**Background**
Diagnostic and research laboratories that run their own instruments and pay for repairs need a benchtop magnetic bead nucleic acid extractor for large samples. It must work unattended from loaded sample to finished eluate. This is a middle-priced instrument. The maker has sheet metal, welding, coating, machining and assembly shops, and buys mouldings, castings, extrusions, printed parts, boards and motion components outside.

**Goals**
- Process 16 samples at once, each of 0.05 to 4 mL, and give 15 to 400 µL of eluate.
- Finish a run within 120 minutes.
- Deliver into standard 2 mL microtubes, 10.8 mm across and 40 mm long.
- Mix at 300 to 1,200 cycles a minute.
- Heat lysate and eluate separately. Bring a full lysate load from 20 to 60 °C within 15 minutes.
- Decontaminate the work area with ultraviolet light between runs.
- Let nothing reusable touch a sample.

**Constraints**
- 200 machines a year.
- At most 420 mm wide, 510 mm deep without the mains plug, and 500 mm high; 800 mm high with the cover open. The cover must not swing behind the machine.
- At most 45 kg, for a two-person lift.
- 100 to 240 V, 50 to 60 Hz.
- IEC 61010-1. Opening the cover must cut motors and lamp whatever the software does. The cover stays locked during a run, and no direct ultraviolet light escapes.
- The cover moves with less than 20 N at the handle, stays open by itself, and withstands a 100 N shove there when fully open.
- A spill of the whole liquid load, 0.25 L, stays in a part that can be wiped clean.
- Room air of 10 to 30 °C, with salts, ethanol and disinfectant about.
- The control electronics can be exchanged without removing the casing.

**Design reasoning**

**Move the beads, not the liquid**

Sixteen pipetting channels would need sixteen pistons, tips for several millilitres and a fixed magnet. I leave the liquids in their wells and carry the beads. A magnet rod inside a disposable plastic sleeve collects them; with the rod withdrawn, they fall off. Of the head, only the sleeve touches the sample.

Each sample gets a moulded polypropylene cartridge with a lysis well, a bead well, four wash wells and a well in which the sleeve waits. The elution tube stands in front.

Lane pitch sets the width. At 9 mm a round well of 7 mm bore would stack 4 mL to 4,000/38.5 = 104 mm. At 20 mm the row grows by 75 mm and the case passes 420 mm. At 15 mm the long lysis well holds about 13 mL to the brim (191 mm² mean area × 69 mm). The dipping sleeve takes 2.5 mL and the sample 4, which leaves 6.5 mL for buffer and headroom.

**The head travels, the rack only shakes**

A travelling rack needs about 164 + 123 = 287 mm of depth; a travelling head sweeps 126 + 147 = 273 mm. Space hardly decides. Open wells do: I don't want full samples started and stopped at every step, nor shaker and heater leads dragged along. So the head moves, on two 12 mm profile rails 224 mm apart.

Head and bars weigh an estimated 6.6 kg. At 1 m/s² that takes 7 N plus seal drag. The 0.42 N m stepper on a 20-tooth, 2 mm pulley gives 0.42/0.00637 = 66 N; I rate the belt drive at 26 N. The belt pulls 40 mm off centre, so 26 N makes a yaw of 1 N m, or 24 N across carriages 44 mm apart. Each is rated at 2.84 kN.

**Two bars on one pair of guides**

Sleeves and magnets must move together and apart. Stacking the magnet drive on the sleeve bar would lift a motor and flex its cable at every stroke. Instead two steppers stand side by side, each with its own 6 mm lead screw of 6 mm lead. Both bars share two hardened 6 mm shafts, and each bar is notched round the other's nut. The price is that the drives must keep step.

The hardest stroke strips the sleeves. An O-ring grips each with an estimated 4 to 5 N, so sixteen need up to 80 N. At 35% screw efficiency that is 80 × 0.006/(2π × 0.35) = 0.22 N m, about half the motor's holding torque. The drive is rated at 90 N, so the margin is thin and stripping must be slow. The screw stands 22 mm behind the rods and 24 mm beside the middle of the row. At this lever of 33 mm, 80 N makes 2.6 N m, a 75 N couple on the 35 mm ball bushes, shared by two. A bar of 5 N turns its screw back with only 5 mN m, which I leave to the motor's detent torque.

The sleeve comes down by 101 mm and stops 1 mm over a well's floor. Raised, its tip passes 27 mm above the cartridge tabs. Bars, bushes, motor plate and 40 mm motors then bring the head to 432 mm, and the hood to 445 mm.

**A 1 mm orbit and its counterweight**

Crossed slides would work over 2 mm strokes, which spread little grease. I use a crank and three idler eccentrics in ball bearings, so the table circles without turning. The loaded table weighs an estimated 2.7 kg: at 1,200 rpm it pulls with 2.7 × 0.001 × 126² = 43 N. A counterweight of about 2.8 kg mm opposes it. It turns some 35 mm below the load's centre, so a rocking couple of roughly 43 × 0.035 = 1.5 N m remains, whose effect on the bench is to be tested. Reaching speed in one second takes about 0.02 N m for the counterweight, against 0.2 N m rated.

Each idler's upper journal has play and is clamped only after the table has turned a few times, so errors of throw don't bind it. The table parks at the rear of its orbit. It must not shake with sleeves in the narrow tubes; there, short sleeve strokes mix instead.

**Heat below, spills around**

Two aluminium blocks hold the lysis wells and tubes, heated by 100 W and 50 W mats. Bringing 0.25 kg of liquid and 0.27 kg of block up by 40 K takes (0.25 × 4.2 + 0.27 × 0.9) × 40 = 52 kJ, or 9 minutes without losses. Each mat has a thermal fuse in its block, independent of the controller.

The blocks rise through a milled pan, sealed with silicone. With rack, blocks and cartridges in it, the pan holds about 0.27 L. Four thumb screws release the rack for cleaning.

**A hood that guards people and light**

Two 75 N gas springs hold the 4.5 kg hood. I estimate their moment at 0.85 of the weight's when shut and 1.25 when open, so it rests at both ends and needs about 5 N at the handle before friction.

Hooks land on a lock plate and solenoid bolts enter them. The bolts spring back without power, so samples can be reached after a mains failure. A switch under each hook holds one of two relays in series; either cuts motors and lamp. The lamp rides on the head, behind the rods. The window is UV-blocking acrylic, and a bulb seal closes the front and side edges.

**Sheet, bar and plate for 200 machines**

Moulded or cast housings would spread their tools over only 200 sets a year. Case and hood are laser-cut, folded and welded steel, mostly 1.2 to 1.5 mm, coated after welding. The head and shaker plates are milled 6061-T6, with bearing seats cut in one set-up. Small round parts are turned. The 7.94 mm steel base plate is laser-cut, then milled only where rails and posts sit. It weighs 10 kg, which the mass limit allows. Cartridges and sleeves are moulded, since every run consumes sixteen of each.

Motors, rails, bushes, bearings, gas springs, solenoids, touch panel and supply are bought. The 24 V, 320 W supply gives 13.3 A. Heaters take 6.3 A, motors and lamp at most 5 A, bolts, fan and panel 1 A, and the logic 0.3 A: 12.6 A in all.

**Cables, assembly and repair**

One flat 14-core cable serves the head. It rolls under the shaker on a radius of 21.5 mm, 14 times its thickness. Heater leads bow freely between clips on table and base.

Ballast, rails, saddle and belt go on the base plate first, then the shaker, built aside. The bulkhead follows, then uprights, bars and lift motors, and at the end panels and hood. The rack goes in last. The controller comes out through a rear hatch of 226 × 128 mm.

**Check against the brief**

- Sixteen samples up to 4 mL: the samples fit; whether their buffers fit the other 6.5 mL must be worked out. Recovery at 0.05 mL and eluates of 15 to 400 µL: to be tested.
- Unattended run: provided by the motors; within 120 minutes: to be tested.
- Standard 2 mL tubes: met, 10.8 mm in 11 mm holes.
- Mixing at 300 to 1,200 rpm: provided by the drive; mixing quality to be tested.
- Separate heating: met. Lysate at 60 °C in 15 minutes: 9 calculated, to be tested, since heat enters only the lower 19 mm of the wells, through 1 mm of polypropylene and an air gap. The block temperature this takes must be worked out first.
- Ultraviolet decontamination: lamp fitted; effect and shadows to be tested.
- Nothing reusable touches samples: met in normal use; the sleeve's mouth stays 9 mm above the brim.
- Size: met, 364 × 495 × 445 mm over screw heads, panel and rear feet, against 420 × 510 × 500; 720 mm of 800 open, with the hood inside the rear line.
- Mass: met, 40 of 45 kg.
- Mains range: met by the supply.
- Cover cuts motors and lamp: met in hardware. Locking: met. Light leakage and IEC 61010-1: to be tested.
- Handle below 20 N and staying open: calculated, to be tested with warm and aged springs.
- 100 N shove: 100 × 0.47/2/0.017 = 1,380 N at each hinge heel, and as much on its pin, 8 mm out from the thread. If the shoulder lifts, these 11 N m put 2,050 MPa on the pin's 3.8 mm neck. The fixed leaf needs a second knuckle, then a test. Tipping backwards: met by calculation, to be tested on the weighed machine; sideways: not met. Pushed back and up, the open handle would make as much as 100 × √(0.61² + 0.39²) = 72 N m about rear feet under the case, 390 mm behind its front. With the head parked at the rear, the masses of the parts put their common centre at about 261 mm, so only 38 × 9.81 × 0.129 = 48 N m would stand against it. The rear feet therefore stand at 474 mm, on two tongues of the base plate that pass through notches in the rear panel. There the shove makes 100 × √(0.61² + 0.48²) = 78 N m, and the machine alone would hold about 79. A 2.1 kg steel bar across the front brings the centre to 250 mm, and 40 × 9.81 × 0.224 = 88 N m hold the machine down. Pushed sideways and up, the handle makes 100 × √(0.61² + 0.136²) = 62 N m about the feet of one side, which stand 125 and 150 mm from the middle; only 40 × 9.81 × 0.136 = 53 N m stand against it. All four feet must move out to at least 170 mm, where 67 N m stand against 63. As the masses are estimates, 190 mm is better: 75 stand against 64, and 418 mm over the feet keeps the width limit. This isn't yet in the model that follows, and holds up its release.
- Spill of 0.25 L: met for liquid that runs down from the cartridges, 0.27 L with the machine level and still; under half a degree of tilt takes the spare 0.02 L, so levelling feet are needed. Side walls as low as the pan's 12.7 mm front would let splashes pass. Behind the lip of the front ledge they therefore rise by another 16 mm, to 2 mm below the shaft blocks that pass above them; for this the pan is milled from 31.75 mm plate, like the heater blocks. Splashes over these walls aren't caught; what still escapes while the table shakes is to be tested.
- Chemicals and 10 to 30 °C: to be tested. Ethanol crazes bare acrylic and salts rust blackened steel: the window needs a hard coat, base plate, ballast, posts and eccentrics a plating that their fits allow for.
- Controller exchange: met, the board measures 170 × 120 mm.
- 200 a year: suits these processes. Price: not costed.

Three weak spots stay open. The seal stops light and dust, but isn't airtight; the buyer must say whether aerosols need a filter. Sleeves pass the tube walls with only about 1 mm of room, so lane alignment matters and its tolerances must be added up. There is no emergency stop button: with the hood bolted, a stop comes from the panel or the rear mains switch. A front button that opens the relay circuit must be added.

design.py (build123d, millimetres) builds the pieces and their assembly, and ends with product, the parts list, where each made piece names the folder of its shop programs. Its other words: bodies: what moves as one, the first standing still; joins: how the copies of a body hold; joints: a tree, each at 0 in the pose drawn; stops: copies that meet at the end of a range; loops: pins that close a linkage; couples: gears, screws, belts and cables; followers: pushed along until they touch; cables: drawn only; order: each copy with the way it comes from, and how far; show: about six seconds of the product at work; yearly: how many are made in a year; spec: the ratings, loads, sizes and flows of such a product; drives: what moves each axis; tools: tool points with their payload; unit: two parts of one bought reducer or screw. Part 1 of 4:

FILE: design.py
"""Benchtop magnetic bead nucleic acid extractor with 16 channels.

A gantry travels front to back over a heated orbital shaker. It carries a sleeve bar and a magnet bar, each on its own lead screw.
x is the width, y runs back from the front foot of the case, z is up. Hood pieces are drawn shut and placed open.
"""

import math
from functools import cache

from build123d import *


# Stock. Sheet is bent to an inside radius of one thickness.
THIN, SHEET, STRAP, STRIP_T = 1.21, 1.52, 2.66, 4.76
BASE_T, PLATE, HEAVY = 7.94, 9.53, 12.7
PITCH = {2: 0.4, 3: 0.5, 4: 0.7, 5: 0.8, 6: 1.0, 10: 1.5}  # ISO metric coarse
CLEAR = {2: 2.4, 3: 3.4, 4: 4.5, 5: 5.5, 6: 6.6}
CLINCH_HOLE = {3: 4.2, 4: 5.4, 6: 8.7}
POINT = 118  # drill point
LEAD_IN = 0.3  # chamfer at the mouth of a seat
GAP = 0.2  # between panels
SIDES = (-1, 1)

# Case
HALF, DEPTH, DECK = 180, 455, 163
FOOT_H = 20
BASE_TOP, BOTTOM = FOOT_H + BASE_T, FOOT_H - SHEET
KNEE_Z, LEDGE_Y, SEAM_Y = 47, 40, 95  # the front leans back from the knee to the ledge
RIM, RETURN = 11, 24  # flanges: round the deck, under the base plate
DRIP_X, DRIP_L, DRIP_DIP = 167, 8.5, 55  # the ledge ends in a lip that hangs over the spill tray
SEAM_SCREW_Y, SEAM_SCREW_Z = 88, (43, 143)
STRIP_Y, STRIP_Z = (80, 112), (33, 152)
SHOULDER_Z, SLOPE = 380, 37  # the rear wall turns into the slope that carries the hinges
EDGE = 60  # front edge of the cheeks, rear edge of the hood
CHEEK_SCREWS = ((432, 195), (432, 348))
REAR_FLANGE, REAR_FLANGE_Z = 33, (170, 368)
INSET = 14  # from the wall to the bottom screws
FRONT_SCREWS = [(x, INSET) for x in (-150, 0, 150)]
SIDE_SCREW_Y = (120, 270, 420)
REAR_SCREWS = [(x, DEPTH - INSET) for x in (-110, 0, 110)]
REAR_FOOT, TONGUE_W = (150, 474), 40  # the rear feet stand behind the case on tongues of the base plate, so that a shove at the open hood does not tip the machine backwards; against a sideways shove all four feet must still move out to x = 170
FEET = [(s * x, y) for s in SIDES for x, y in ((125, 70), REAR_FOOT)]
BALLAST_X, BALLAST_Y, BALLAST_T = 165, (5.5, 45.5), 20  # flat bar 40 x 20
BALLAST_SCREWS = [(s * 155, 25.5) for s in SIDES]
TOOLING_HOLES = [(s * 145, y) for s in SIDES for y in (50, 378)]  # they hold the base plate on the mill
PANEL_CLAMP_V = 28
PANEL_OVERLAY, PANEL_SEAM = 68, 0.4
PANEL_X, PANEL, PANEL_CUT, PANEL_PROUD, PANEL_DEEP = 74, (128, 102), (119, 93), 5, 27  # 4.3 inch touch panel
HOOK_X, SLOT_W, SLOT_Y = 133, 6, (45.5, 86)  # the slots pass under the seal, which keeps out dust and keeps in light, but is not airtight

# Hood. s runs up the rear slope from the shoulder, n stands square to it.
# The seams and bend reliefs of hood and cheeks are welded shut and dressed, so that no light passes; they are drawn as cut
OPEN = 54
HOOD_Y, HOOD_Z, HOOD_FRONT_Z, HOOD_TOP, HOOD_R, ELBOW_R = 48, 174, 434, 445, 36, 16
HOOD_S, REAR_S = 56, 55  # where hood and rear panel end on the slope
HOOD_LIP, HOOD_RIM = 19, 13
SEAL_W, SEAL_H, SEAL_WALL, SEAL_INSET, SEAL_R, SEAL_SHORT = 13, 12, 0.8, 12.5, 20, 3  # the seal runs up to the rear panel
SEAL_GAP = HOOD_Z - DECK  # the seal only stops light and dust: the hood's own weight squeezes its bulb by 1
WINDOW_W, WINDOW_Z, WINDOW_R, WINDOW_LAP, PANE_T = 270, (212, 366), 14, 9, 3
TAPE_W, TAPE_T = 8, 1.1  # foam tape round the pane's edge lets the acrylic grow and shrink on the steel
HANDLE_Z, HANDLE_SPAN, HANDLE_RISE, HANDLE_D = 185, 176, 27, 10
HANDLE_SCREW_X, HANDLE_THREAD, HANDLE_STRAP_X, HANDLE_STRAP_Z = 83, 5.3, 94, (177.5, 200)
HOOK_EYE, HOOK_R, HOOK_BAND, HOOK_MOUTH = (77, 147), 13, 4.5, (-20, 40)
HOOK_STEM, HOOK_HEAD_Z, HOOK_FOOT, HOOK_STUDS = (68.5, 75), (178, 198), 38, (17, 30)
HINGE_X, HINGE_S, HINGE_N, HINGE_W, KNUCKLE_R, LEAF_T, LEAF_PITCH = 127, 50, 15, 32, 8, 6, 18
FIXED_LEAF_S, FIXED_SCREW_S, HOOD_LEAF_S, HOOD_SCREW_S, HEEL = (5, 53), 21, (58, 84), 76, 24
STRAP_S, STRAP_EAR_Z, BOX_S = (5, 40), 334, 33.5  # strap and box close the rear panel's lip to a tube, whose ends are screwed to the cheeks
BEAM_S, STAY_X, STAY_TOP, STAY_FOOT = (60, 98), 166, (61, -54), (360, 193)  # the gas springs swing 5 behind the uprights at their rear stop
EYE_D, EYE_W, EYE_PLAY, STAY_BUSH_D = 8.1, 6, 0.2, 12  # eyes of the gas springs
BAFFLE_L, BAFFLE_DIP = 22, 20  # a tongue on the hinge beam shades the gap at the hinges
GAS_L, GAS_STROKE, GAS_BODY, GAS_RISE, GAS_FORCE = 245, 90, 120, 9, 75  # the pair gives 1.25 times the moment of the open hood, and 0.85 times that of the shut one

# Lanes
LANES, LANE = 16, 15
LANE_X = [(k - (LANES - 1) / 2) * LANE for k in range(LANES)]
TUBE_Y, LYSIS_Y, LYSIS_RUN, WELL_PITCH = 118, 159, 7.6, 13
WELL_Y = [176 + k * WELL_PITCH for k in range(6)]  # beads, four washes, sleeve
FLOOR_Z, CARTRIDGE_TOP, WELL_R, WELL_WALL, WELL_DRAFT, WELL_FILLET = 147, 216, 7.1, 1, 0.6, 3.2
LAST_WELL_R = 6.1  # it centres the waiting sleeve, and its narrow seat refuses a reversed cartridge
BRIM, BRIM_W, GRIP_TAB = 2.5, 14.6, (10, 6, 3)  # the tab is kept low enough for the head to pass
# A cartridge stands on the floors of two seats. A sprung ball presses it into the vee of the front one, which centres it whatever its size or warmth
SEAT_PLAY, SEAT_FILLET, VEE_IN = 0.25, 3.05, 1.5  # moulding clearance beside a well; the vee's root is so much tighter than the well
PLUNGER_Z, PLUNGER_GAP, DETENT_D, DETENT_RISE = 155, 0.9, 4.4, 0.4  # the ball bears on the lower edge of a hole in the last well, and holds the cartridge down with 7 N
PLUNGER_M, PLUNGER_L, BALL_D, BALL_STROKE = 10, 19, 6, 2  # a seated cartridge presses the ball in by 0.5, and may be 0.4 short or 0.8 long
TUBE_D, TUBE_L, TUBE_Z, TUBE_HOLE = 10.8, 40, 149, 11  # 2 mL microtube
SLEEVE_L, SLEEVE_WALL, SLEEVE_TIP_R, SLEEVE_TIP_FILLET, SLEEVE_DRAFT = 77, 0.7, 2.9, 1.1, 0.5
SLEEVE_POINT_R, SLEEVE_POINT, SLEEVE_SLIM = 0.5, 1, 38  # pointed like a tube's floor and slim as far as it dips in, so that it has 1.1 of room all round
SLEEVE_NECK, SLEEVE_HUB = (4.4, 8), (4.95, 5.5)  # radius, and depth below the mouth
SLEEVE_FLANGE, SLEEVE_MOUTH = (11.4, 1.2), (0.5, 1)  # diameter and thickness; the lead-in for the O-ring

# Head travel
TRAVEL = (-145, 2)
RAIL_X, RAIL_Y, RAIL_L, RAIL_PITCH, RAIL_HOLES, RAIL_Z = 112, 225, 240, 25, 10, 27.5  # 12 mm profile rail
RAIL_SCREWS = [(s * RAIL_X, RAIL_Y + (k - (RAIL_HOLES - 1) / 2) * RAIL_PITCH) for s in SIDES for k in range(RAIL_HOLES)]
CARRIAGES, CARRIAGE_W = [(s * RAIL_X, y) for s in SIDES for y in (277, 321)], 27
CARRIAGE_SCREWS = [(x + a, y + b) for x, y in CARRIAGES for a in (-10, 10) for b in (-7.5, 7.5)]
SADDLE_Z = RAIL_Z + 13
SADDLE_TOP = SADDLE_Z + PLATE
BELT_X, BELT_W, BELT_TEETH, PULLEY_TEETH, MOTOR_Y = -40, 6, 305, 20, 77  # 2 mm round-tooth belt
PULLEY_R, BELT_BACK, BELT_LAND, BELT_TOOTH = PULLEY_TEETH / math.pi, 0.376, 0.254, 0.7
BELT_C = BELT_TEETH - PULLEY_TEETH
BELT_Z, IDLER_Y = SADDLE_TOP + BELT_BACK + PULLEY_R, MOTOR_Y + BELT_C
MOTOR_FACE_X, IDLER_FACE_X = BELT_X - 18.5, BELT_X - 5.5
BRACKET_FOOT, BRACKET_SCREW = 30, 20
MOTOR_FEET = [(MOTOR_FACE_X + BRACKET_SCREW, MOTOR_Y + s * 16) for s in SIDES]
IDLER_FEET = [(IDLER_FACE_X - BRACKET_SCREW, IDLER_Y + 2 + s * 9) for s in SIDES]
CLAMP_Y, CLAMP, CLAMP_PITCH, CLAMP_GAP = 299, (26, 20, 5), 17, 0.5  # the gap squeezes the back of the belt by 0.1
GROOVE_W, GROOVE_DEEP, GROOVE_Y = 1.2, 0.9, range(-8, 9, 2)  # nine teeth lie in the clamp
HOME_FORK = (45, 299)
SADDLE_PINS = [(x + CARRIAGE_W / 2 + 1.5, y) for x, y in CARRIAGES[:2]]  # they bear on the left carriages
NEMA_S, NEMA_L, NEMA_P, NEMA_PILOT, NEMA_SHAFT = 42.3, 40, 31, 22, 24  # NEMA 17
NEMA_HOLES = [(a * NEMA_P / 2, b * NEMA_P / 2) for a in SIDES for b in SIDES]
FORK_PITCH, FORK_FOOT, FORK_H, FLAG_D, FLAG_SEAT = 19, (25, 7, 3), 12, 3, 2.98  # slotted optical switch, and its pin with the seat that it is pressed into

# Gantry
UPRIGHT_X, GANTRY_Y, UPRIGHT_Z, HOUSING = 160, (258, 340), 35, 1.7  # each upright sits on the saddle with the shoulder of a rebate
INNER = UPRIGHT_X - HEAVY
SADDLE_SCREW_Y = (270, 299, 328)
DOWEL_D, DOWEL_IN = 4, 5  # pins in the uprights set saddle and shaft blocks, and so the row of rods, square to the rails
ROD_Y, SHAFT_X, SHAFT_D, SHAFT_L = 260, 137, 6, 215
BLOCK_X, BLOCK_Y, BLOCK_Z, BLOCK_SCREW_Y = 130, (251, 293), (172, 186), (268, 285)
BUFFER_T = 2
LIFT, MAGNET_LIFT, WELL_DIP, TUBE_DIP = 104, 103, 101, 98  # strokes to the stops, and those that leave a sleeve 1 over the floor of a well and 0.7 over that of a tube
EJECT = 4  # so far the rods go on past the sleeve bar to push the sleeves off
LAMP_PLATE_Y, LAMP_PLATE_Z, LAMP_SCREW_Y = (297, 336), 296, (303, 328)
BACK_PLATE_Y, BACK_PLATE_Z, BACK_SCREW_Z = 305, 322, (340, 363)
MOTOR_PLATE_Y, MOTOR_PLATE_Z, MOTOR_SCREW_Y = (250, 310), 378, (272, 298)
SCREW_X, SCREW_Y, SCREW_D, SCREW_L, SCREW_LEAD = 24, 282, 6, 160, 6
NUT_D, NUT_T, NUT_BARREL, NUT_PCD, NUT_ROOM = 20, 3.5, 9, 14.5, 23
NUT_HOLES = [(a * NUT_PCD / 8 ** 0.5, b * NUT_PCD / 8 ** 0.5) for a in SIDES for b in SIDES]
BAR_X, BAR_Y, BAR_LOBE, FLAG_X = 146, (251, 278), (42, 294), 70
BOSS_X, BOSS_Z, SLEEVE_BAR_Z, NUT_RECESS = 126, 314, (326, 334), (21, 3.3)
MAGNET_BAR_Z = SLEEVE_BAR_Z[1] + BUFFER_T + EJECT
BUSH_D, BUSH_L, BUSH_SEAT = 12, 35, 12.03  # the ball bushes are bonded in; a press would pinch them
SLEEVE_BUSH_Z = BLOCK_Z[1] + BUFFER_T + LIFT
NOSE_D, NOSE_L, NOSE_CONE, NOSE_TIP_D, NOSE_BORE, NOSE_SEAT = 8.2, 7.5, 3, 5.3, 4.5, 6.5  # a sleeve is pushed on each nose
RING_D, RING_CORD, RING_GROOVE, RING_DOWN = 6, 1.5, 2, 2.4  # O-ring of 40 Shore, squeezed by 18%, or by 9% at the worst limits: it grips a sleeve with 4 to 5 N
ROD_D, ROD_PLAY, CAP_FLOOR, CAP_BORE, CAP_EDGE, SPIGOT_L, ROD_THREAD = 4.2, 0.2, 0.3, 3.57, 0.2, 5, 8
MAGNET_D, MAGNET_L = 3.5, 15  # NdFeB: 0.55 T at the rod's tip
ROD_TIP_Z, CAP_L = SLEEVE_BAR_Z[0] - SLEEVE_L + SLEEVE_POINT + SLEEVE_WALL + ROD_PLAY, CAP_FLOOR + MAGNET_L + SPIGOT_L
LAMP_Y, LAMP_Z, LAMP_L, LAMP_D = 316, 272, 212, 15.5  # T5 tube with G5 caps
HOLDER_X = LAMP_L / 2 + 0.5
HOLDER_SCREWS = [(s * (HOLDER_X + 5), LAMP_Y + b) for s in SIDES for b in (-6, 6)]
GUARD, GUARD_D, GUARD_IN = (300, 273), 4, 4
INVERTER, INVERTER_PITCH = (-55, 320), 72
COVER_X, COVER_Y, COVER_Z, COVER_KNEE, COVER_CROWN_Y, COVER_TOP = 163, (214, 330), 343, 388, 240, 432
COVER_NOTCH, COVER_LEG_Z, COVER_SCREW_Y = (258, 311, 386), 308, (268, 320)
VENT_Y, VENT_L, VENT_W, VENT_Z = 233, 24, 3, (352, 359, 366, 373)
HEAD_BOARD, HEAD_BOARD_AT, HEAD_BOARD_HOLES = (110, 46), (60, 351), [(a * 50, b * 18) for a in SIDES for b in SIDES]
RISER_Y, RISER_CLIP_Z = 315.5, 208  # the travelling cable climbs the right upright
HEAD_CABLE_W, HEAD_CABLE_T = 20, 1.5  # flat cable for continuous flexing, 14 x 0.25 mm2; it rolls on a radius of 14 thicknesses
LOOP_X, LOOP_Y, SADDLE_CLIP_Y, FIXED_CLIP_Y, FLAT_ARM = 50, 160, 275, 225, 15.5
HANGER_X, HANGER_Y, HANGER, HANGER_ARM = 112, 250, (16, 22), 15  # two hangers hold the fixed cables over the saddle

# Shaker
# The table parks at the rear of its orbit, so the orbit is centred on the lanes; while it shakes, the head stands one throw further forward
# It shakes only with the sleeves in the wells; in the narrow tubes it stays parked, and the sleeves mix by short strokes
THROW, CRANK, IDLERS = 1, (0, 184), ((-80, 134), (80, 134), (0, 238))  # bearings in the table, parked
FIXED_CRANK, FIXED_IDLERS = (CRANK[0], CRANK[1] - THROW), [(x, y - THROW) for x, y in IDLERS]
SHAKER_X, SHAKER_REAR, SHAKER_TOP = 140, 363, 105
SHAKER_Z = SHAKER_TOP - PLATE
POST_D, BUMPER_D, BUMPER_BORE, BUMPER_L = 16, 22, 15.5, 24
PILOT_SEAT, PILOT_PLAY, PILOT_L, POST_THREAD = (10, 3), 0.05, 2.5, 15  # a pilot at each end of a post
POSTS = [(s * 132, y) for s in SIDES for y in (GANTRY_Y[0] + TRAVEL[0] - BUMPER_D / 2, GANTRY_Y[1] + TRAVEL[1] + BUMPER_D / 2)]
IDLER_SEAT, CRANK_SEAT = (21.985, 7, 18), (23.985, 6, 21)  # bore N7, depth and shoulder for bearings 608 and 6901
WELL_D, WELL_DEEP = 78, 5  # recess round the motor
WEIGHT_R, WEIGHT_Z, HUB_R, INDEX_R = 42, (108.5, 117), 11, 35
TRIM_D, TRIM_HOLES = 14, ((-19, -18), (-19, 18))  # they trim the counterweight to the loaded table, 2.8 kg mm
INDEX_FORK = (FIXED_CRANK[0], FIXED_CRANK[1] - INDEX_R)
TABLE_X, TABLE_Y, TABLE_Z, TABLE_WING = 121, (109, 265), 120.7, (138, 146)
TABLE_TOP = TABLE_Z + PLATE
LEAD_X, LEAD_HOLE, TABLE_CLIP_Y, BASE_CLIP_Y, CLIP_BORE, CLIP_ARM = 102, 14, 205, 305, 5, 11  # the heaters' leads bow freely between a clip on the table and one on its base
LEAD_HOLES = [(-LEAD_X, 181), (LEAD_X, 134.5)]

# Heaters. Pads of silicone sponge press the mats to the blocks, which rise through spill tray and rack and wrap the lysis wells and the tubes.
MAT_T, SPONGE_T, SPONGE_GAP = 1.5, 3, 2.25
SPACER_D, SPACER_L, SPACER_X, SPACER_SLOT = 8, MAT_T + SPONGE_GAP, 117, 3.175  # a pin holds the middle of each block; its screws stand in slots, so that it can grow
HEATER_X, HEATER_Z, HEATER_H = TABLE_X, TABLE_TOP + SPACER_L, 31.75
LYSIS_BLOCK_Y, ELUTION_BLOCK_Y, LYSIS_STEP_Y = (146.5, 172.5), (TUBE_Y - 8, TUBE_Y + 8), 167.5
LYSIS_FEET_Y = (151, 164)  # two rows of screws bear the push of the plungers
PROBE_X, PROBE_Z = LEAD_X + 4, HEATER_Z + 3
FUSE_X, FUSE_Z, FUSE_D, FUSE_L, FUSE_IN = LEAD_X - 4, HEATER_Z + 4, 5, 14, 12  # a thermal fuse lies in a bore of each block, in series with its mat
LINK_X = 83  # where the lead from the fuse enters the mat

# Spill tray: one open pan of 0.35 L that rides on the table. Ledge and apron overlap it, and beads of silicone seal it to the blocks.
TRAY_X, TRAY_Y, TRAY_R, TRAY_WALL, TRAY_FLOOR = 143, (94, 276.5), 7.5, 1.5, 2.5
TRAY_POSTS, TRAY_POST_L = [(s * 133, y) for s in SIDES for y in (153, 186, 235)], 11
TRAY_Z = TABLE_TOP + TRAY_POST_L
TRAY_TOP, BEAD_W = TRAY_Z + HEAVY, 2.5
TRAY_SIDE_Y, TRAY_SIDE_H = (104, 268), BLOCK_Z[0] - 2 - TRAY_Z  # behind the lip of the ledge the side walls rise to 2 below the shaft blocks
APRON_POSTS, APRON_POST_L = [(s * 120, 283) for s in SIDES], 55
APRON_X, APRON_Y, APRON_Z, APRON_SCREWS = 130, (270, 291), (SHAKER_TOP + APRON_POST_L, 211, 230), ((-100, 222), (100, 222))

# Rack: an open frame on four bosses of the tray. With its thumb screws out it lifts off two pins, and leaves the whole tray free to be wiped.
RACK_X, RACK_Y, RACK_LIP, RACK_FOOT, RACK_H = 128.5, (103, 267), 5, 11.5, 21
RACK_TOP = TRAY_TOP + RACK_FOOT
RACK_Z = RACK_TOP - RACK_H
RACK_GAP, RACK_R, RACK_BAR_X, RACK_BAR_Y = 2, 5, 119.5, 236  # room round the blocks; the bar holds the last wells and the plungers
FRONT_BOSS_D, FRONT_BOSSES = 10, [(s * 116, 136) for s in SIDES]
REAR_BOSS_W, REAR_BOSS_X, REAR_BOSS_Y = 8, 124.5, (245, 258)  # each has a screw and a pin
RACK_SCREWS = FRONT_BOSSES + [(s * REAR_BOSS_X, REAR_BOSS_Y[0]) for s in SIDES]
RACK_PINS, RACK_PIN_D, RACK_PIN_PLAY, RACK_THREAD = [(s * REAR_BOSS_X, REAR_BOSS_Y[1]) for s in SIDES], 4, 0.1, 9.5

# Hood lock and switches
LOCK_Y, LOCK_X, LOCK_TOP, LOCK_SCREW_X, LOCK_SETTING = 88, 127, 153, (-100, 0, 100), 3
EAR_X, EAR_Z = 138, (134.5, HOOK_EYE[1] - math.sqrt(HOOK_R ** 2 - (LOCK_Y - HOOK_EYE[0]) ** 2))  # the hooks land on two ears, which sets seal, bolts and switch at once
BOLT_AT, BOLT_D, BOLT_STROKE, BOLT_BODY, BOLT_SCREW_X = (79, 143.7), 8, 10, (90, 128), (98, 120)
BOLT_TAPER = (2, 5)  # the nose finds a hook that stands 2.5 high, and draws it down
SWITCH_AT, SWITCH_PITCH, SWITCH_T, SWITCH_WING = (71, 125), 9.5, 6.4, 30

# Electrics
WALL_Y, WALL_X, WALL_TOP, WALL_WING, WALL_WING_Z = 385, 165, 367, 43, (36, 215)
SHIELD_X, SHIELD_Z = 176, (221, 325)  # here the bulkhead reaches the cheeks, and keeps fingers from the mains
WALL_SCREWS = [(x, WALL_Y + 15) for x in (-150, -60, 60, 150)]
WALL_LIP, WALL_TOP_SCREWS = 17, [(x, WALL_TOP - 10) for x in (-140, -50, 50, 140)]  # the bulkhead's top is screwed to the rear panel, so that the shaker cannot set it swinging
GROMMETS, GROMMET = [(-112, 78), (-112, 122), (112, 122)], (20, 15)  # hole and bore
PLUG_WAY, PLUG_GROMMET = (112, 78), (35, 28)  # this one passes the plug of the travelling cable
BOARD, BOARD_Z, BOARD_T, BOARD_STAND = (170, 120), 104, 1.6, 10
BOARD_HOLES = [(x, b * 55) for x in (-80, 0, 80) for b in SIDES]
SUPPLY, SUPPLY_AT = (215, 115, 30), (-35, 305)
SUPPLY_HOLES = [(a * 75, b * 25) for a in SIDES for b in SIDES]
STRAP_WAY, STRAP_GROMMET, HOOD_EARTH = (138, 352), (6, 2.5), (50, 80)  # the hood's earth wire fills a grommet of its own size in the upright wall; its stud is on the hinge beam
EARTH_AT, BOND_AT, BASE_EARTH, TAG_T, TOOTHED_T = (125, 300), (125, 322), (120, 430), 1.2, 0.5
INLET_AT, FAN_AT, FAN_PITCH = (130, 215), (-40, 225), 71.5
HATCH_X, HATCH_Z, HATCH_LAP, AIR_SLOT = 113, (40, 168), (14, 12), (46, 4)  # the controller and its plugs come out through the hatch
HATCH_SCREWS = [(s * (HATCH_X + 8), z) for s in SIDES for z in (HATCH_Z[0] + 10, HATCH_Z[1] - 10)]
FAN_SCREWS = [(FAN_AT[0] + a * FAN_PITCH / 2, FAN_AT[1] + b * FAN_PITCH / 2) for a in SIDES for b in SIDES]
# Keyed sockets on the boards, as seen from the rear
SOCKETS = {"travel": (70, -42), "shaker": (70, -27), "index": (70, -13), "left bolt": (70, -2), "left hook": (70, 8), "lysis probe": (70, 18), "lysis": (70, 34),
           "head": (-68, -31), "home": (-68, -5), "right bolt": (-68, 6), "elution probe": (-68, 16), "right hook": (-68, 24),
           "elution": (-68, 34), "panel": (-50, -47), "supply": (-30, 50), "fan": (40, 50)}
SUPPLY_PITCH = (4.2, 5.5)  # the supply's socket is a Mini-Fit Jr of 2 x 2 contacts, two for plus and two for minus, each with a wire of its own
HEAD_SOCKETS = {"base": (-22, -14), "magnet": (14, 14), "sleeve": (34, 14), "magnet home": (-34, 14), "sleeve home": (34, -1), "lamp": (34, -14)}
LOW, HIGH = (Align.CENTER, Align.CENTER, Align.MIN), (Align.CENTER, Align.CENTER, Align.MAX)
UP, DOWN, REAR, FRONT, RIGHT, LEFT = (0, 0, 1), (0, 0, -1), (0, 1, 0), (0, -1, 0), (1, 0, 0), (-1, 0, 0)


def sin(angle):
    return math.sin(math.radians(angle))


def cos(angle):
    return math.cos(math.radians(angle))


def tan(angle):
    return math.tan(math.radians(angle))


def middle(pair):
    return sum(pair) / 2


def span(pair):
    return pair[1] - pair[0]


def on_slope(s, n=0.0):
    """y and z of a point on the rear slope."""
    return DEPTH - s * cos(SLOPE) + n * sin(SLOPE), SHOULDER_Z + s * sin(SLOPE) + n * cos(SLOPE)


def off_slope(y, z):
    """s and n of a point."""
    return (DEPTH - y) * cos(SLOPE) + (z - SHOULDER_Z) * sin(SLOPE), (y - DEPTH) * sin(SLOPE) + (z - SHOULDER_Z) * cos(SLOPE)


def at(point, axis=UP, x_dir=None):
    """A place whose z points along axis."""
    return Plane(point, x_dir=x_dir, z_dir=axis).location


SLOPE_OUT, SLOPE_UP = Vector(0, sin(SLOPE), cos(SLOPE)), Vector(0, -cos(SLOPE), sin(SLOPE))
PIVOT = on_slope(HINGE_S, HINGE_N)
RAISED = Pos(0, *PIVOT) * Rot(-OPEN, 0, 0) * Pos(0, -PIVOT[0], -PIVOT[1])
HOOD_CORNER, HOOD_CROWN = on_slope(HOOD_S), on_slope((HOOD_TOP - SHOULDER_Z) / sin(SLOPE))
ELBOW_Y = HOOD_CORNER[0] - (HOOD_CORNER[1] - HOOD_Z) / tan(EDGE)
EDGE_UP, EDGE_IN = Vector(0, cos(EDGE), sin(EDGE)), Vector(0, -sin(EDGE), cos(EDGE))
CHEEK_Y = ELBOW_Y + SEAL_GAP * tan(EDGE / 2)
CHEEK_CORNER = on_slope(HOOD_S - SEAL_GAP / sin(EDGE + SLOPE))
FRONT_FACE = Plane((PANEL_X, LEDGE_Y / 2, (KNEE_Z + DECK) / 2), x_dir=RIGHT, z_dir=(0, KNEE_Z - DECK, LEDGE_Y))
HANDLE_R = (HANDLE_SPAN ** 2 / 4 + HANDLE_RISE ** 2) / (2 * HANDLE_RISE)


def rect(x0, x1, y0, y1, r=0.0):
    """A rectangle between two x and two y, as a sketch."""
    with BuildSketch() as shape:
        with Locations(((x0 + x1) / 2, (y0 + y1) / 2)):
            RectangleRounded(abs(x1 - x0), abs(y1 - y0), r) if r else Rectangle(abs(x1 - x0), abs(y1 - y0))
    return shape.sketch


def outline(*corners):
    """A closed outline through corners (u, v) or (u, v, radius), as a sketch."""
    turn = sum(a[0] * b[1] - a[1] * b[0] for a, b in zip(corners, corners[1:] + corners[:1]))
    with BuildSketch() as shape:
        Polygon(*[c[:2] for c in corners[::1 if turn > 0 else -1]], align=None)
        for c in corners:
            if len(c) > 2 and c[2]:
                fillet(shape.vertices().sort_by_distance((c[0], c[1], 0))[0], c[2])
    return shape.sketch


def folded(points, t):
    """The section of folded sheet. The metal lies to the left of points; a third number is an outside radius other than 2 t."""
    p = [Vector(c[0], c[1]) for c in points]
    ways = [(b - a).normalized() for a, b in zip(p, p[1:])]
    lefts = [Vector(-w.Y, w.X) for w in ways]
    near, far = [(p[0].X, p[0].Y)], [tuple(p[0] + lefts[0] * t)[:2]]
    for k in range(1, len(p) - 1):
        big = points[k][2] if len(points[k]) > 2 else 2 * t
        radii = (big, big - t) if ways[k - 1].cross(ways[k]).Z > 0 else (big - t, big)
        inner = p[k] + (lefts[k - 1] + lefts[k]) * (t / (1 + lefts[k - 1].dot(lefts[k])))
        near.append((p[k].X, p[k].Y, radii[0]))
        far.append((inner.X, inner.Y, radii[1]))
    return outline(*near, (p[-1].X, p[-1].Y), tuple(p[-1] + lefts[-1] * t)[:2], *far[::-1])


def flange(a, b, inward, toward, width, t, reliefs=(True, True)):
    """Folds a flange on the part being built. a to b is its outer corner; inward points into the face, toward along the flange."""
    a, b, inward, toward = Vector(a), Vector(b), Vector(inward), Vector(toward)
    if inward.cross(toward).dot(b - a) < 0:
        a, b, reliefs = b, a, reliefs[::-1]
    across, length = Plane(a, x_dir=inward, z_dir=b - a), (b - a).length
    face = Plane(a, x_dir=b - a, z_dir=toward)
    extrude(face * rect(0, length, -t, 4 * t), amount=t, mode=Mode.SUBTRACT)
    for wanted, x in zip(reliefs, (-t, length)):
        if wanted:
            extrude(face * rect(x, x + t, -2 * t, 3.5 * t, 0.499 * t), amount=t, mode=Mode.SUBTRACT)
    extrude(across * folded([(0, width), (0, 0), (4 * t, 0)], t), amount=length, dir=b - a)


@cache
def turned(*profile):
    """A solid of revolution about z through (radius, z), closed on the axis."""
    with BuildPart() as part:
        revolve(Plane.XZ * outline((0, profile[0][1]), *[p for p in profile if p[0]], (0, profile[-1][1])), Axis.Z)
    return part.part


def cut(tool, places):
    """Takes tool, whose mouth lies at z = 0 and faces +z, out of the part being built at each place."""
    with Locations(*places):
        add(tool, mode=Mode.SUBTRACT)


def drilled(d, depth):
    return turned((d / 2, 0), (d / 2, -depth))


def blind(d, depth):
    return turned((d / 2, 0), (d / 2, -depth), (0, -depth - d / 2 / tan(POINT / 2)))


def tapped(m, depth):
    """A blind thread, with its tap drill two pitches deeper."""
    r, floor = (m - PITCH[m]) / 2, depth + 2 * PITCH[m]
    return turned((m / 2, 0), (m / 2, -depth), (r, -depth), (r, -floor), (0, -floor - r / tan(POINT / 2)))


def reamed(d, depth):
    """A blind reamed hole that ends in its drill's point."""
    r = round(d - 0.2, 1) / 2
    return turned((d / 2, 0), (d / 2, -depth), (r, -depth), (0, -depth - r / tan(POINT / 2)))


def counterbored(m, sink, depth):
    r = {3: 3.25, 4: 4}[m]
    return turned((r, 0), (r, -sink), (CLEAR[m] / 2, -sink), (CLEAR[m] / 2, -depth))


def countersunk(m, depth):
    return turned((1.12 * m, 0), (CLEAR[m] / 2, CLEAR[m] / 2 - 1.12 * m), (CLEAR[m] / 2, -depth))


def seat(d, deep, hole, depth):
    """A bore with a lead-in and a shoulder, and a smaller hole through the shoulder."""
    return turned((d / 2 + LEAD_IN, 0), (d / 2, -LEAD_IN), (d / 2, -deep), (hole / 2, -deep), (hole / 2, -depth))


def bore(d, depth):
    """A plain bore with a lead-in."""
    return turned((d / 2 + LEAD_IN, 0), (d / 2, -LEAD_IN), (d / 2, -depth))


def pierce(d, points):
    """Round holes in the sketch being built."""
    with Locations(*points):
        Circle(d / 2, mode=Mode.SUBTRACT)


def fork_holes(x, y, turn=0):
    return [(x + s * FORK_PITCH / 2 * cos(turn), y + s * FORK_PITCH / 2 * sin(turn)) for s in SIDES]


def about(centre, offsets):
    return [(centre[0] + a, centre[1] + b) for a, b in offsets]


# ---------------------------------------------------------------- Case

BOTTOM_SCREWS = FRONT_SCREWS + [(s * (HALF - INSET), y) for s in SIDES for y in SIDE_SCREW_Y] + REAR_SCREWS
HINGE_SCREW_X = [s * HINGE_X + b * LEAF_PITCH / 2 for s in SIDES for b in SIDES]


def make_base_plate():
    edge = 2 * SHEET + 0.5
    with BuildPart() as part:
        with BuildSketch():
            add(rect(edge - HALF, HALF - edge, edge, DEPTH - edge, 4))
            for s in SIDES:  # tongues for the rear feet
                add(rect(s * (REAR_FOOT[0] - TONGUE_W / 2), s * (REAR_FOOT[0] + TONGUE_W / 2), DEPTH - 30, REAR_FOOT[1] + TONGUE_W / 2, 4))
            pierce(CLEAR[6], POSTS + TOOLING_HOLES)
            pierce(CLEAR[4], WALL_SCREWS)
            pierce(6, FEET)
            pierce(4, BOTTOM_SCREWS + MOTOR_FEET + IDLER_FEET + BALLAST_SCREWS + [BASE_EARTH])
            pierce(3, RAIL_SCREWS + fork_holes(*HOME_FORK))
        extrude(amount=BASE_T)
        with BuildSketch(Plane.XY.offset(RAIL_Z - FOOT_H)):  # rail seats; each rail bears on the inner shoulder
            for s in SIDES:
                add(rect(s * (RAIL_X - 6), s * (RAIL_X + 8), RAIL_Y - RAIL_L / 2 - 7, RAIL_Y + RAIL_L / 2 + 7, 6))
        extrude(amount=1, mode=Mode.SUBTRACT)
        cut(bore(*PILOT_SEAT), [(x, y, BASE_T) for x, y in POSTS])
    return part.part


def make_ballast():
    """A length of flat bar across the front of the base plate."""
    with BuildPart() as part:
        with BuildSketch():
            add(rect(-BALLAST_X, BALLAST_X, *BALLAST_Y))
            pierce(CLEAR[4], BALLAST_SCREWS)
        extrude(amount=BALLAST_T)
    return part.part


def make_front_shell():
    edge = SEAM_Y - GAP
    root = edge - 2 * SHEET
    with BuildPart() as part:
        extrude(Plane.YZ * folded([(edge, DECK), (LEDGE_Y, DECK), (0, KNEE_Z), (0, BOTTOM), (RETURN, BOTTOM)], SHEET), amount=HALF - SHEET, both=True)
        with BuildSketch(Plane.XY.offset(DECK)):  # room for the drip lip, and its reliefs
            add(rect(-DRIP_X, DRIP_X, root, edge))
            for s in SIDES:
                add(rect(s * DRIP_X, s * (DRIP_X + SHEET), root - SHEET, edge + SHEET, 0.499 * SHEET))
        extrude(amount=-SHEET, mode=Mode.SUBTRACT)
        extrude(Plane.YZ * folded([(edge + DRIP_L * cos(DRIP_DIP), DECK - DRIP_L * sin(DRIP_DIP)), (edge, DECK), (root, DECK)], SHEET), amount=DRIP_X, both=True)
        with BuildSketch(FRONT_FACE):
            RectangleRounded(*PANEL_CUT, 1)
        extrude(amount=-SHEET, mode=Mode.SUBTRACT)
        with BuildSketch(Plane.XY.offset(DECK)):
            for s in SIDES:
                add(rect(s * HOOK_X - SLOT_W / 2, s * HOOK_X + SLOT_W / 2, *SLOT_Y, 1))
        extrude(amount=-SHEET, mode=Mode.SUBTRACT)
        cut(drilled(CLEAR[4], SHEET), [(x, y, FOOT_H) for x, y in FRONT_SCREWS])
    return part.part


def make_end_plate():
    r = 2 * SHEET
    with BuildPart() as part:
        with BuildSketch(Plane.YZ):
            add(outline((0, BOTTOM, r), (SEAM_Y - GAP, BOTTOM), (SEAM_Y - GAP, DECK), (LEDGE_Y, DECK, r), (0, KNEE_Z, r)))
            pierce(CLEAR[4], [(SEAM_SCREW_Y, z) for z in SEAM_SCREW_Z])
        extrude(amount=SHEET / 2, both=True)
    return part.part


def make_right_side():
    with BuildPart() as part:
        section = folded([(HALF - RETURN, BOTTOM), (HALF, BOTTOM), (HALF, DECK), (HALF - RIM, DECK)], SHEET)
        extrude(Plane.XZ.offset(-SEAM_Y - GAP) * section, amount=DEPTH - SHEET - SEAM_Y - 2 * GAP, dir=REAR)
        cut(drilled(CLEAR[4], SHEET), [(HALF - INSET, y, FOOT_H) for y in SIDE_SCREW_Y])
    return part.part


def make_left_side():
    with BuildPart() as part:
        add(make_right_side())
        mirror(about=Plane.YZ, mode=Mode.REPLACE)
    return part.part


def make_seam_strip():
    with BuildPart() as part:
        with BuildSketch(Plane.YZ):
            add(rect(*STRIP_Y, *STRIP_Z, 2))
            pierce(4, [(SEAM_SCREW_Y, z) for z in SEAM_SCREW_Z])
        extrude(amount=STRIP_T / 2, both=True)
    return part.part


def make_right_cheek():
    foot, top = Vector(HALF, CHEEK_Y, DECK), Vector(HALF, *CHEEK_CORNER)
    with BuildPart() as part:
        with BuildSketch(Plane.YZ.offset(HALF)):
            add(outline((CHEEK_Y, DECK), (DEPTH, DECK), (DEPTH, SHOULDER_Z, 2 * SHEET), (*CHEEK_CORNER, 1)))
            pierce(CLEAR[4], CHEEK_SCREWS)
        extrude(amount=-SHEET)
        flange(foot + EDGE_UP * 9, top - EDGE_UP * 7, -EDGE_IN, LEFT, RIM, SHEET)
        flange((HALF, CHEEK_Y + 24, DECK), (HALF, DEPTH - 8, DECK), UP, LEFT, RIM, SHEET)
    return part.part


def make_left_cheek():
    with BuildPart() as part:
        add(make_right_cheek())
        mirror(about=Plane.YZ, mode=Mode.REPLACE)
    return part.part


def make_rear_panel():
    inside, low = HALF - SHEET, FOOT_H + 2 * SHEET
    wall = Plane.XZ.offset(-DEPTH)
    with BuildPart() as part:
        extrude(Plane.YZ * folded([(DEPTH, DECK - GAP), (DEPTH, SHOULDER_Z), on_slope(REAR_S)], SHEET), amount=inside - GAP, both=True)
        extrude(wall * rect(-HALF, HALF, low, DECK - GAP), amount=SHEET)
        flange((RETURN + 1 - HALF, DEPTH, BOTTOM), (HALF - RETURN - 1, DEPTH, BOTTOM), UP, FRONT, RETURN, SHEET)
        for s in SIDES:
            notch = [s * (REAR_FOOT[0] + b * (TONGUE_W / 2 + 0.5)) for b in SIDES]  # way for a tongue of the base plate and its foot
            extrude(wall * rect(*notch, BOTTOM - 1, BASE_TOP + 0.5), amount=RETURN + 1, mode=Mode.SUBTRACT)
            flange(*[(s * inside, DEPTH, z) for z in REAR_FLANGE_Z], (-s, 0, 0), FRONT, REAR_FLANGE, SHEET)
            for d, (y, z) in zip((CLINCH_HOLE[4], CLEAR[4]), CHEEK_SCREWS):  # the upper nuts sit in the hinge strap
                cut(drilled(d, SHEET), [at((s * inside, y, z), (s, 0, 0))])
        with BuildSketch(wall):
            for k in range(-4, 5):  # fan grille
                with Locations((FAN_AT[0], FAN_AT[1] + 8 * k)):
                    SlotOverall(2 * math.sqrt(38 ** 2 - (8 * k) ** 2), 5)
            with Locations((FAN_AT[0], SUPPLY_AT[1] + 30)):  # air inlet of the supply
                with GridLocations(AIR_SLOT[0] + 8, 9, 2, 4):
                    SlotOverall(*AIR_SLOT)
            add(rect(-HATCH_X, HATCH_X, *HATCH_Z, 6))
            with Locations(*HATCH_SCREWS):
                Circle(CLINCH_HOLE[4] / 2)
            with Locations(INLET_AT):  # IEC 60320 C14 inlet with switch and fuse
                RectangleRounded(27.5, 47.5, 2)
                with Locations((-20, 0), (20, 0)):
                    Circle(CLINCH_HOLE[3] / 2)
            with Locations(EARTH_AT):
                Circle(2)
            with Locations(*FAN_SCREWS, *WALL_TOP_SCREWS):
                Circle(CLEAR[4] / 2)
        extrude(amount=SHEET, mode=Mode.SUBTRACT)
        cut(drilled(CLEAR[4], SHEET), [(x, y, FOOT_H) for x, y in REAR_SCREWS])
        cut(drilled(CLEAR[4], SHEET), [at((x, *on_slope(FIXED_SCREW_S)), SLOPE_OUT) for x in HINGE_SCREW_X])
    return part.part


def make_rear_cover():
    x, z = HATCH_LAP
    with BuildPart() as part:
        with BuildSketch(Plane.XZ):
            add(rect(-HATCH_X - x, HATCH_X + x, HATCH_Z[0] - z, HATCH_Z[1] + z, 6))
            pierce(CLEAR[4], HATCH_SCREWS)
            with Locations((0, HATCH_Z[0] + 24)):  # air inlet of the controller
                with GridLocations(AIR_SLOT[0] + 8, 9, 4, 5):
                    SlotOverall(*AIR_SLOT, mode=Mode.SUBTRACT)
        extrude(amount=-SHEET)
    return part.part


STRAP_X, BOX_Z = HALF - 2 * SHEET, WALL_TOP + 1


def make_hinge_strap():
    """Backs the hinges, and ends in two ears that the upper cheek screws hold. y is s and z is n of the rear slope."""
    root, rear = -SHEET - 5 * STRAP, DEPTH - 2 * SHEET - 0.5
    ear = [(*off_slope(rear, BOX_Z - 5), 5), (*off_slope(rear, STRAP_EAR_Z), 3), (*off_slope(DEPTH - REAR_FLANGE, STRAP_EAR_Z), 3)]
    with BuildPart() as part:
        extrude(Plane.XZ.offset(-STRAP_S[0]) * folded([(STRAP_X, root), (STRAP_X, -SHEET), (-STRAP_X, -SHEET), (-STRAP_X, root)], STRAP), amount=span(STRAP_S), dir=REAR)
        with BuildSketch(Plane.YZ.offset(STRAP_X - STRAP), Plane.YZ.offset(-STRAP_X)):
            add(outline((STRAP_S[0], root), *ear, (STRAP_S[1], root)))
            pierce(CLINCH_HOLE[4], [off_slope(*CHEEK_SCREWS[1])])
        extrude(amount=STRAP)
        cut(drilled(CLINCH_HOLE[4], STRAP), [(x, FIXED_SCREW_S, -SHEET) for x in HINGE_SCREW_X])
    return part.part


def make_hinge_box():
    """An angle between the hinge strap, its ears and the rear wall."""
    top, x = on_slope(BOX_S, -SHEET - STRAP), STRAP_X - STRAP
    with BuildPart() as part:
        extrude(Plane.YZ * folded([top, (top[0] - (top[1] - BOX_Z) * tan(SLOPE), BOX_Z), (DEPTH - SHEET, BOX_Z)], SHEET), amount=x, both=True)
        chamfer(part.edges().filter_by(lambda e: e.length < 2 * SHEET).group_by(Axis.Z)[-1], STRAP)  # the corners clear the bends of the ears
    return part.part


def make_bulkhead():
    wall = Plane.XZ.offset(-WALL_Y)
    with BuildPart() as part:
        section = folded([(DEPTH - SHEET, WALL_TOP - WALL_LIP), (DEPTH - SHEET, WALL_TOP), (WALL_Y, WALL_TOP), (WALL_Y, BASE_TOP), (WALL_Y + 26, BASE_TOP)], SHEET)
        extrude(Plane.YZ * section, amount=WALL_X - 1, both=True)
        extrude(wall * rect(-SHIELD_X, SHIELD_X, *SHIELD_Z, 2), amount=-SHEET)
        for s in SIDES:  # wings that carry the gas springs
            x = s * (STAY_X + SHEET)
            flange(*[(x, WALL_Y + SHEET, z) for z in WALL_WING_Z], (-s, 0, 0), FRONT, WALL_WING, SHEET)
            cut(drilled(CLINCH_HOLE[6], SHEET), [at((x, *STAY_FOOT), (s, 0, 0))])
        with BuildSketch(wall):
            for d, points in ((GROMMET[0], GROMMETS), (PLUG_GROMMET[0], [PLUG_WAY]), (CLINCH_HOLE[3], about((0, BOARD_Z), BOARD_HOLES)), (CLINCH_HOLE[4], APRON_SCREWS),
                              (CLEAR[4], about(SUPPLY_AT, SUPPLY_HOLES)), (4, [EARTH_AT, BOND_AT]), (STRAP_GROMMET[0], [STRAP_WAY])):
                with Locations(*points):
                    Circle(d / 2)
        extrude(amount=-SHEET, mode=Mode.SUBTRACT)
        cut(drilled(CLINCH_HOLE[4], SHEET), [(x, y, BASE_TOP + SHEET) for x, y in WALL_SCREWS])
        cut(drilled(CLINCH_HOLE[4], SHEET), [at((x, DEPTH - SHEET, z), REAR) for x, z in WALL_TOP_SCREWS])
    return part.part


def round_block(ys, gap, r):
    """The plan of a heater block with a gap all round, as a sketch."""
    return rect(-HEATER_X - gap, HEATER_X + gap, ys[0] - gap, ys[1] + gap, r)


def make_spill_tray():
    """An open pan with a window for each heater block. Its bosses are as high as its front and rear walls, so their holes stay dry."""
    with BuildPart() as part:
        extrude(rect(-TRAY_X, TRAY_X, *TRAY_Y, TRAY_R), amount=HEAVY)
        with BuildSketch(Plane.XY.offset(TRAY_FLOOR)):
            add(rect(TRAY_WALL - TRAY_X, TRAY_X - TRAY_WALL, TRAY_Y[0] + TRAY_WALL, TRAY_Y[1] - TRAY_WALL, TRAY_R - TRAY_WALL))
            pierce(FRONT_BOSS_D, FRONT_BOSSES)
            with Locations(*[(s * REAR_BOSS_X, middle(REAR_BOSS_Y)) for s in SIDES]):
                SlotCenterToCenter(span(REAR_BOSS_Y), REAR_BOSS_W, rotation=90, mode=Mode.SUBTRACT)
        extrude(amount=HEAVY, mode=Mode.SUBTRACT)
        (y0, y1), top = TRAY_SIDE_Y, TRAY_SIDE_H
        with BuildSketch(Plane.YZ.offset(TRAY_X - TRAY_WALL), Plane.YZ.offset(-TRAY_X)):  # higher sides against splashes
            add(outline((y0, TRAY_FLOOR), (y1, TRAY_FLOOR), (y1, top, 5), (y0, top, 5)))
        extrude(amount=TRAY_WALL)
        for ys in (ELUTION_BLOCK_Y, LYSIS_BLOCK_Y):
            extrude(round_block(ys, BEAD_W, BEAD_W), amount=TRAY_FLOOR, mode=Mode.SUBTRACT)
        cut(drilled(CLEAR[4], TRAY_FLOOR), [(x, y, TRAY_FLOOR) for x, y in TRAY_POSTS])
        cut(drilled(RACK_PIN_D + RACK_PIN_PLAY, HEAVY), [(x, y, HEAVY) for x, y in RACK_PINS])
        cut(tapped(3, RACK_THREAD), [(x, y, HEAVY) for x, y in RACK_SCREWS])
    return part.part


def make_apron():
    """Drains into the spill tray, which moves under its front edge."""
    (y0, y1), (z0, z1, z2) = APRON_Y, APRON_Z
    with BuildPart() as part:
        extrude(Plane.YZ * folded([(y0, z0), (y1, z0), (WALL_Y, z1), (WALL_Y, z2)], THIN), amount=APRON_X, both=True)
        cut(drilled(CLEAR[4], THIN), [(x, y, z0 + THIN) for x, y in APRON_POSTS] + [at((x, WALL_Y, h), REAR) for x, h in APRON_SCREWS])
    return part.part


SOLENOID_SCREWS = [(s * x, BOLT_AT[1]) for s in SIDES for x in BOLT_SCREW_X]


def make_lock_plate():
    wing = HOOK_X - SWITCH_T / 2
    with BuildPart() as part:
        with BuildSketch(Plane.XZ.offset(-LOCK_Y)):
            add(rect(-LOCK_X, LOCK_X, SHAKER_Z - 2, LOCK_TOP, 3))
            add(rect(-EAR_X, EAR_X, *EAR_Z, 1))
            add(rect(-70, 70, SHAKER_TOP + 12, LOCK_TOP - 12, 6), mode=Mode.SUBTRACT)
            with Locations(*[(x, SHAKER_Z + PLATE / 2) for x in LOCK_SCREW_X]):  # slots for setting the lock to the hood
                SlotCenterToCenter(LOCK_SETTING, CLEAR[4], rotation=90, mode=Mode.SUBTRACT)
        extrude(amount=-STRAP)
        cut(countersunk(3, STRAP), [at((x, LOCK_Y + STRAP, z), REAR) for x, z in SOLENOID_SCREWS])  # the spill tray passes close behind
        for s in SIDES:  # a switch under each hook
            flange(*[(s * wing, LOCK_Y + STRAP, SWITCH_AT[1] + z) for z in (-12, 6)], (-s, 0, 0), FRONT, SWITCH_WING, STRAP)
            cut(drilled(2, STRAP), [at((s * wing, SWITCH_AT[0] + b * SWITCH_PITCH / 2, SWITCH_AT[1]), (s, 0, 0)) for b in SIDES])
    return part.part


# ---------------------------------------------------------------- Hood

HOOK_STUD_AT = [(s * HOOK_X + STRAP / 2 - x, middle(HOOK_HEAD_Z)) for s in SIDES for x in HOOK_STUDS]


def make_hood_wrap():
    with BuildPart() as part:
        section = folded([HOOD_CORNER, HOOD_CROWN, (HOOD_Y, HOOD_FRONT_Z, HOOD_R), (HOOD_Y, HOOD_Z), (HOOD_Y + HOOD_LIP, HOOD_Z)], THIN)
        extrude(Plane.YZ * section, amount=HALF - THIN, both=True)
        with BuildSketch(Plane.XZ.offset(-HOOD_Y)):
            add(rect(-WINDOW_W / 2, WINDOW_W / 2, *WINDOW_Z, WINDOW_R))
            with Locations(*[(s * HANDLE_SCREW_X, HANDLE_Z) for s in SIDES]):
                Circle(CLEAR[4] / 2)
        extrude(amount=-THIN, mode=Mode.SUBTRACT)
        cut(drilled(CLEAR[4], THIN), [at((x, *on_slope(HOOD_SCREW_S)), SLOPE_OUT) for x in HINGE_SCREW_X])
    return part.part


def make_right_hood_side():
    r, elbow, top = 2 * THIN, Vector(HALF, ELBOW_Y, HOOD_Z), Vector(HALF, *HOOD_CORNER)
    with BuildPart() as part:
        shape = outline((HOOD_Y, HOOD_Z, r), (ELBOW_Y, HOOD_Z, ELBOW_R), (*HOOD_CORNER, 0.5), (*HOOD_CROWN, r), (HOOD_Y, HOOD_FRONT_Z, HOOD_R))
        extrude(Plane.YZ.offset(HALF) * shape, amount=THIN, dir=LEFT)
        flange((HALF, HOOD_Y + HOOD_LIP + THIN, HOOD_Z), elbow - Vector(0, 12, 0), UP, LEFT, HOOD_RIM, THIN)
        flange(elbow + EDGE_UP * 12, top - EDGE_UP * SEAL_SHORT, EDGE_IN, LEFT, HOOD_RIM, THIN)
    return part.part


def make_left_hood_side():
    with BuildPart() as part:
        add(make_right_hood_side())
        mirror(about=Plane.YZ, mode=Mode.REPLACE)
    return part.part

def make_hinge_beam():
    """Backs the hinges and ends in the two arms that the gas springs push on; their rear edges are welded to the flanges of the hood's sides. y is s and z is n of the rear slope."""
    x, (s, n), root = STAY_X + STRAP, STAY_TOP, -THIN - 5 * STRAP
    top, tip = [(HOOD_S + (THIN - v * cos(EDGE + SLOPE)) / sin(EDGE + SLOPE), v) for v in (root, n - 10)]
    with BuildPart() as part:
        extrude(Plane.XZ.offset(-BEAM_S[0]) * folded([(x, root), (x, -THIN), (-x, -THIN), (-x, root)], STRAP), amount=span(BEAM_S), dir=REAR)
        with BuildSketch(Plane.YZ.offset(STAY_X), Plane.YZ.offset(-x)):
            add(outline(top, (*tip, 5), (s + 9, n - 10, 8), (BEAM_S[1], root)))
            pierce(CLINCH_HOLE[6], [STAY_TOP])
        extrude(amount=STRAP)
        fold = BEAM_S[0] - 2
        tongue = folded([(BEAM_S[0], -THIN), (fold, -THIN), (fold - BAFFLE_L * cos(BAFFLE_DIP), -THIN - BAFFLE_L * sin(BAFFLE_DIP))], STRAP)
        extrude(Plane.YZ * tongue, amount=STAY_X - STRAP, both=True)
        with BuildSketch(Plane((0, fold, -THIN), x_dir=RIGHT, z_dir=(0, -sin(BAFFLE_DIP), cos(BAFFLE_DIP)))):  # its wings reach the flanges of the hood's sides
            add(rect(HOOD_RIM + 0.5 - HALF, HALF - HOOD_RIM - 0.5, -BAFFLE_L, -1.5))
        extrude(amount=-STRAP)
        cut(drilled(CLEAR[4], STRAP), [(u, HOOD_SCREW_S, -THIN) for u in HINGE_SCREW_X])
        cut(drilled(4, STRAP), [(-HOOD_EARTH[0], HOOD_EARTH[1], -THIN)])
    return part.part


STAY_BUSH_L, STAY_JOURNAL_L = GAS_RISE + EYE_W / 2 + EYE_PLAY, EYE_W + 2 * EYE_PLAY


def make_stay_bush():
    """A gas spring's eye turns on it; its screw clamps it."""
    with BuildPart() as part:
        add(turned((STAY_BUSH_D / 2, 0), (STAY_BUSH_D / 2, STAY_BUSH_L - STAY_JOURNAL_L), (4, STAY_BUSH_L - STAY_JOURNAL_L), (4, STAY_BUSH_L)))
        Hole(3.05)
    return part.part


def make_window():
    with BuildPart() as part:
        with BuildSketch():
            RectangleRounded(WINDOW_W + 2 * WINDOW_LAP, span(WINDOW_Z) + 2 * WINDOW_LAP, WINDOW_R + WINDOW_LAP)
        extrude(amount=PANE_T)
    return part.part


def make_window_tape():
    with BuildPart() as part:
        with BuildSketch():
            add(make_window().faces().sort_by(Axis.Z)[0])
            offset(amount=-TAPE_W, mode=Mode.SUBTRACT)
        extrude(amount=TAPE_T, dir=UP)
    return part.part


def make_handle():
    with BuildPart() as part:
        with Locations(at((0, 0, HANDLE_RISE - HANDLE_R), REAR, DOWN)):
            Torus(HANDLE_R, HANDLE_D / 2)
        split(bisect_by=Plane.XY)
        cut(tapped(4, HANDLE_THREAD), [at((s * HANDLE_SCREW_X, 0, 0), DOWN) for s in SIDES])
    return part.part


def make_handle_strap():
    """Spreads the pull of the handle over the hood's front."""
    with BuildPart() as part:
        with BuildSketch(Plane.XZ):
            add(rect(-HANDLE_STRAP_X, HANDLE_STRAP_X, *HANDLE_STRAP_Z, 3))
            pierce(CLEAR[4], [(s * HANDLE_SCREW_X, HANDLE_Z) for s in SIDES])
        extrude(amount=-STRAP)
    return part.part


def make_hook():
    (y, z), wall, mouth = HOOK_EYE, HOOD_Y + THIN, 2 * HOOK_R
    with BuildPart() as part:
        with BuildSketch(Plane.YZ.offset(-STRAP / 2)):
            add(outline((HOOK_STEM[0], z + 5), (HOOK_STEM[1], z + 5), (HOOK_STEM[1], HOOK_HEAD_Z[1], 8), (wall + 4 * STRAP, HOOK_HEAD_Z[1]), (wall + 4 * STRAP, HOOK_HEAD_Z[0]), (HOOK_STEM[0], HOOK_HEAD_Z[0], 1.5)))
            with Locations(HOOK_EYE):
                Circle(HOOK_R)
                Circle(HOOK_R - HOOK_BAND, mode=Mode.SUBTRACT)
            add(outline((y, z), *[(y + mouth * cos(a), z + mouth * sin(a)) for a in HOOK_MOUTH]), mode=Mode.SUBTRACT)
        extrude(amount=STRAP)
        flange(*[(STRAP / 2, wall, h) for h in HOOK_HEAD_Z], REAR, LEFT, HOOK_FOOT, STRAP, (False, False))
        cut(countersunk(4, STRAP), [at((STRAP / 2 - x, wall, middle(HOOK_HEAD_Z)), FRONT) for x in HOOK_STUDS])  # room for the studs' weld flanges
    return part.part


def make_fixed_leaf():
    """x is s and y is n of the rear slope; z runs along the pin."""
    with BuildPart() as part:
        extrude(rect(*FIXED_LEAF_S, 0, LEAF_T), amount=HINGE_W)
        with BuildSketch():
            with Locations((HINGE_S, HINGE_N)):
                Circle(KNUCKLE_R)
            add(outline((HINGE_S - KNUCKLE_R, HINGE_N), (HINGE_S - KNUCKLE_R, LEAF_T, 5), (FIXED_SCREW_S, LEAF_T), (FIXED_SCREW_S, 0), (FIXED_LEAF_S[1], 0), (FIXED_LEAF_S[1], HINGE_N)))
            fillet(vertices().sort_by_distance((FIXED_LEAF_S[1], LEAF_T + 1.5, 0))[0], 5)
        extrude(amount=HINGE_W / 2)
        cut(drilled(5, HINGE_W / 2), [(HINGE_S, HINGE_N, HINGE_W / 2)])
        cut(countersunk(4, LEAF_T), [at((FIXED_SCREW_S, LEAF_T, HINGE_W / 2 + s * LEAF_PITCH / 2), REAR) for s in SIDES])
    return part.part


def make_hood_leaf():
    """As the fixed leaf. Its heel lands on the fixed leaf when the hood is fully open."""
    drop, knuckle = HINGE_N - LEAF_T, HINGE_W / 2 - 4.2
    heel = [(HINGE_S + u * cos(OPEN) + v * sin(OPEN), HINGE_N - u * sin(OPEN) + v * cos(OPEN)) for u, v in ((0, KNUCKLE_R), (-HEEL, 0), (-HEEL, -drop), (-10, -drop), (0, -KNUCKLE_R + 0.5))]
    with BuildPart() as part:
        extrude(rect(*HOOD_LEAF_S, 0, LEAF_T), amount=HINGE_W)
        shape = outline((*heel[1], 2), (*heel[2], 0.5), heel[3], (HINGE_S - 3, LEAF_T + 1, 3), (HOOD_LEAF_S[0], LEAF_T + 1, 5), (HOOD_LEAF_S[0], 0), (HOOD_SCREW_S - 3, 0),
                        (HOOD_SCREW_S - 3, LEAF_T), (HOOD_SCREW_S - 9, LEAF_T, 5), (HINGE_S + 4, HINGE_N + KNUCKLE_R + 3, 8))
        extrude(Plane.XY.offset(HINGE_W / 2 + 2.1) * shape, amount=knuckle)
        cut(drilled(10, knuckle), [(HINGE_S, HINGE_N, HINGE_W - 2.1)])
        cut(drilled(4, LEAF_T), [at((HOOD_SCREW_S, 0, HINGE_W / 2 + s * LEAF_PITCH / 2), FRONT) for s in SIDES])
    return part.part


def make_seal():
    """A bulb on a flat foot, stuck under the hood's flanges."""
    x, y, half = HALF - SEAL_W / 2, HOOD_Y + SEAL_INSET, SEAL_W / 2
    run = ELBOW_R * tan(EDGE / 2)
    with BuildSketch() as section:
        add(rect(-half, half, -4, 0, 1))
        with Locations((0, 5 - SEAL_H)):
            Circle(5)
            Circle(5 - SEAL_WALL, mode=Mode.SUBTRACT)
    elbow = Axis((0, ELBOW_Y - run, HOOD_Z + ELBOW_R), RIGHT)
    side = Plane((x, ELBOW_Y - run, HOOD_Z), x_dir=RIGHT, z_dir=FRONT) * section.sketch
    front = Plane((x - SEAL_R, y, HOOD_Z), x_dir=REAR, z_dir=RIGHT) * section.sketch
    with BuildPart() as part:
        extrude(front, amount=x - SEAL_R, dir=LEFT)
        revolve(front, Axis((x - SEAL_R, y + SEAL_R, 0), UP), 90)
        extrude(side, amount=ELBOW_Y - run - y - SEAL_R, dir=FRONT)
        revolve(side, elbow, EDGE)
        extrude(side.rotate(elbow, EDGE), amount=(HOOD_CORNER[1] - HOOD_Z) / sin(EDGE) - run - SEAL_SHORT, dir=EDGE_UP)
        mirror(about=Plane.YZ)
    return part.part


# ---------------------------------------------------------------- Head travel

CLAMP_SCREWS = [(BELT_X + s * CLAMP_PITCH / 2, CLAMP_Y) for s in SIDES]
SADDLE_DOWEL, BLOCK_DOWEL = (middle(SADDLE_SCREW_Y[:2]), SADDLE_Z + PLATE / 2), (middle(BLOCK_SCREW_Y), middle(BLOCK_Z))
DOWEL_SEAT, DOWEL_HOLE = (DOWEL_D - 0.02, DOWEL_IN + 0.5), (DOWEL_D + 0.02, DOWEL_IN + 1)  # pressed into the upright, sliding in its mate
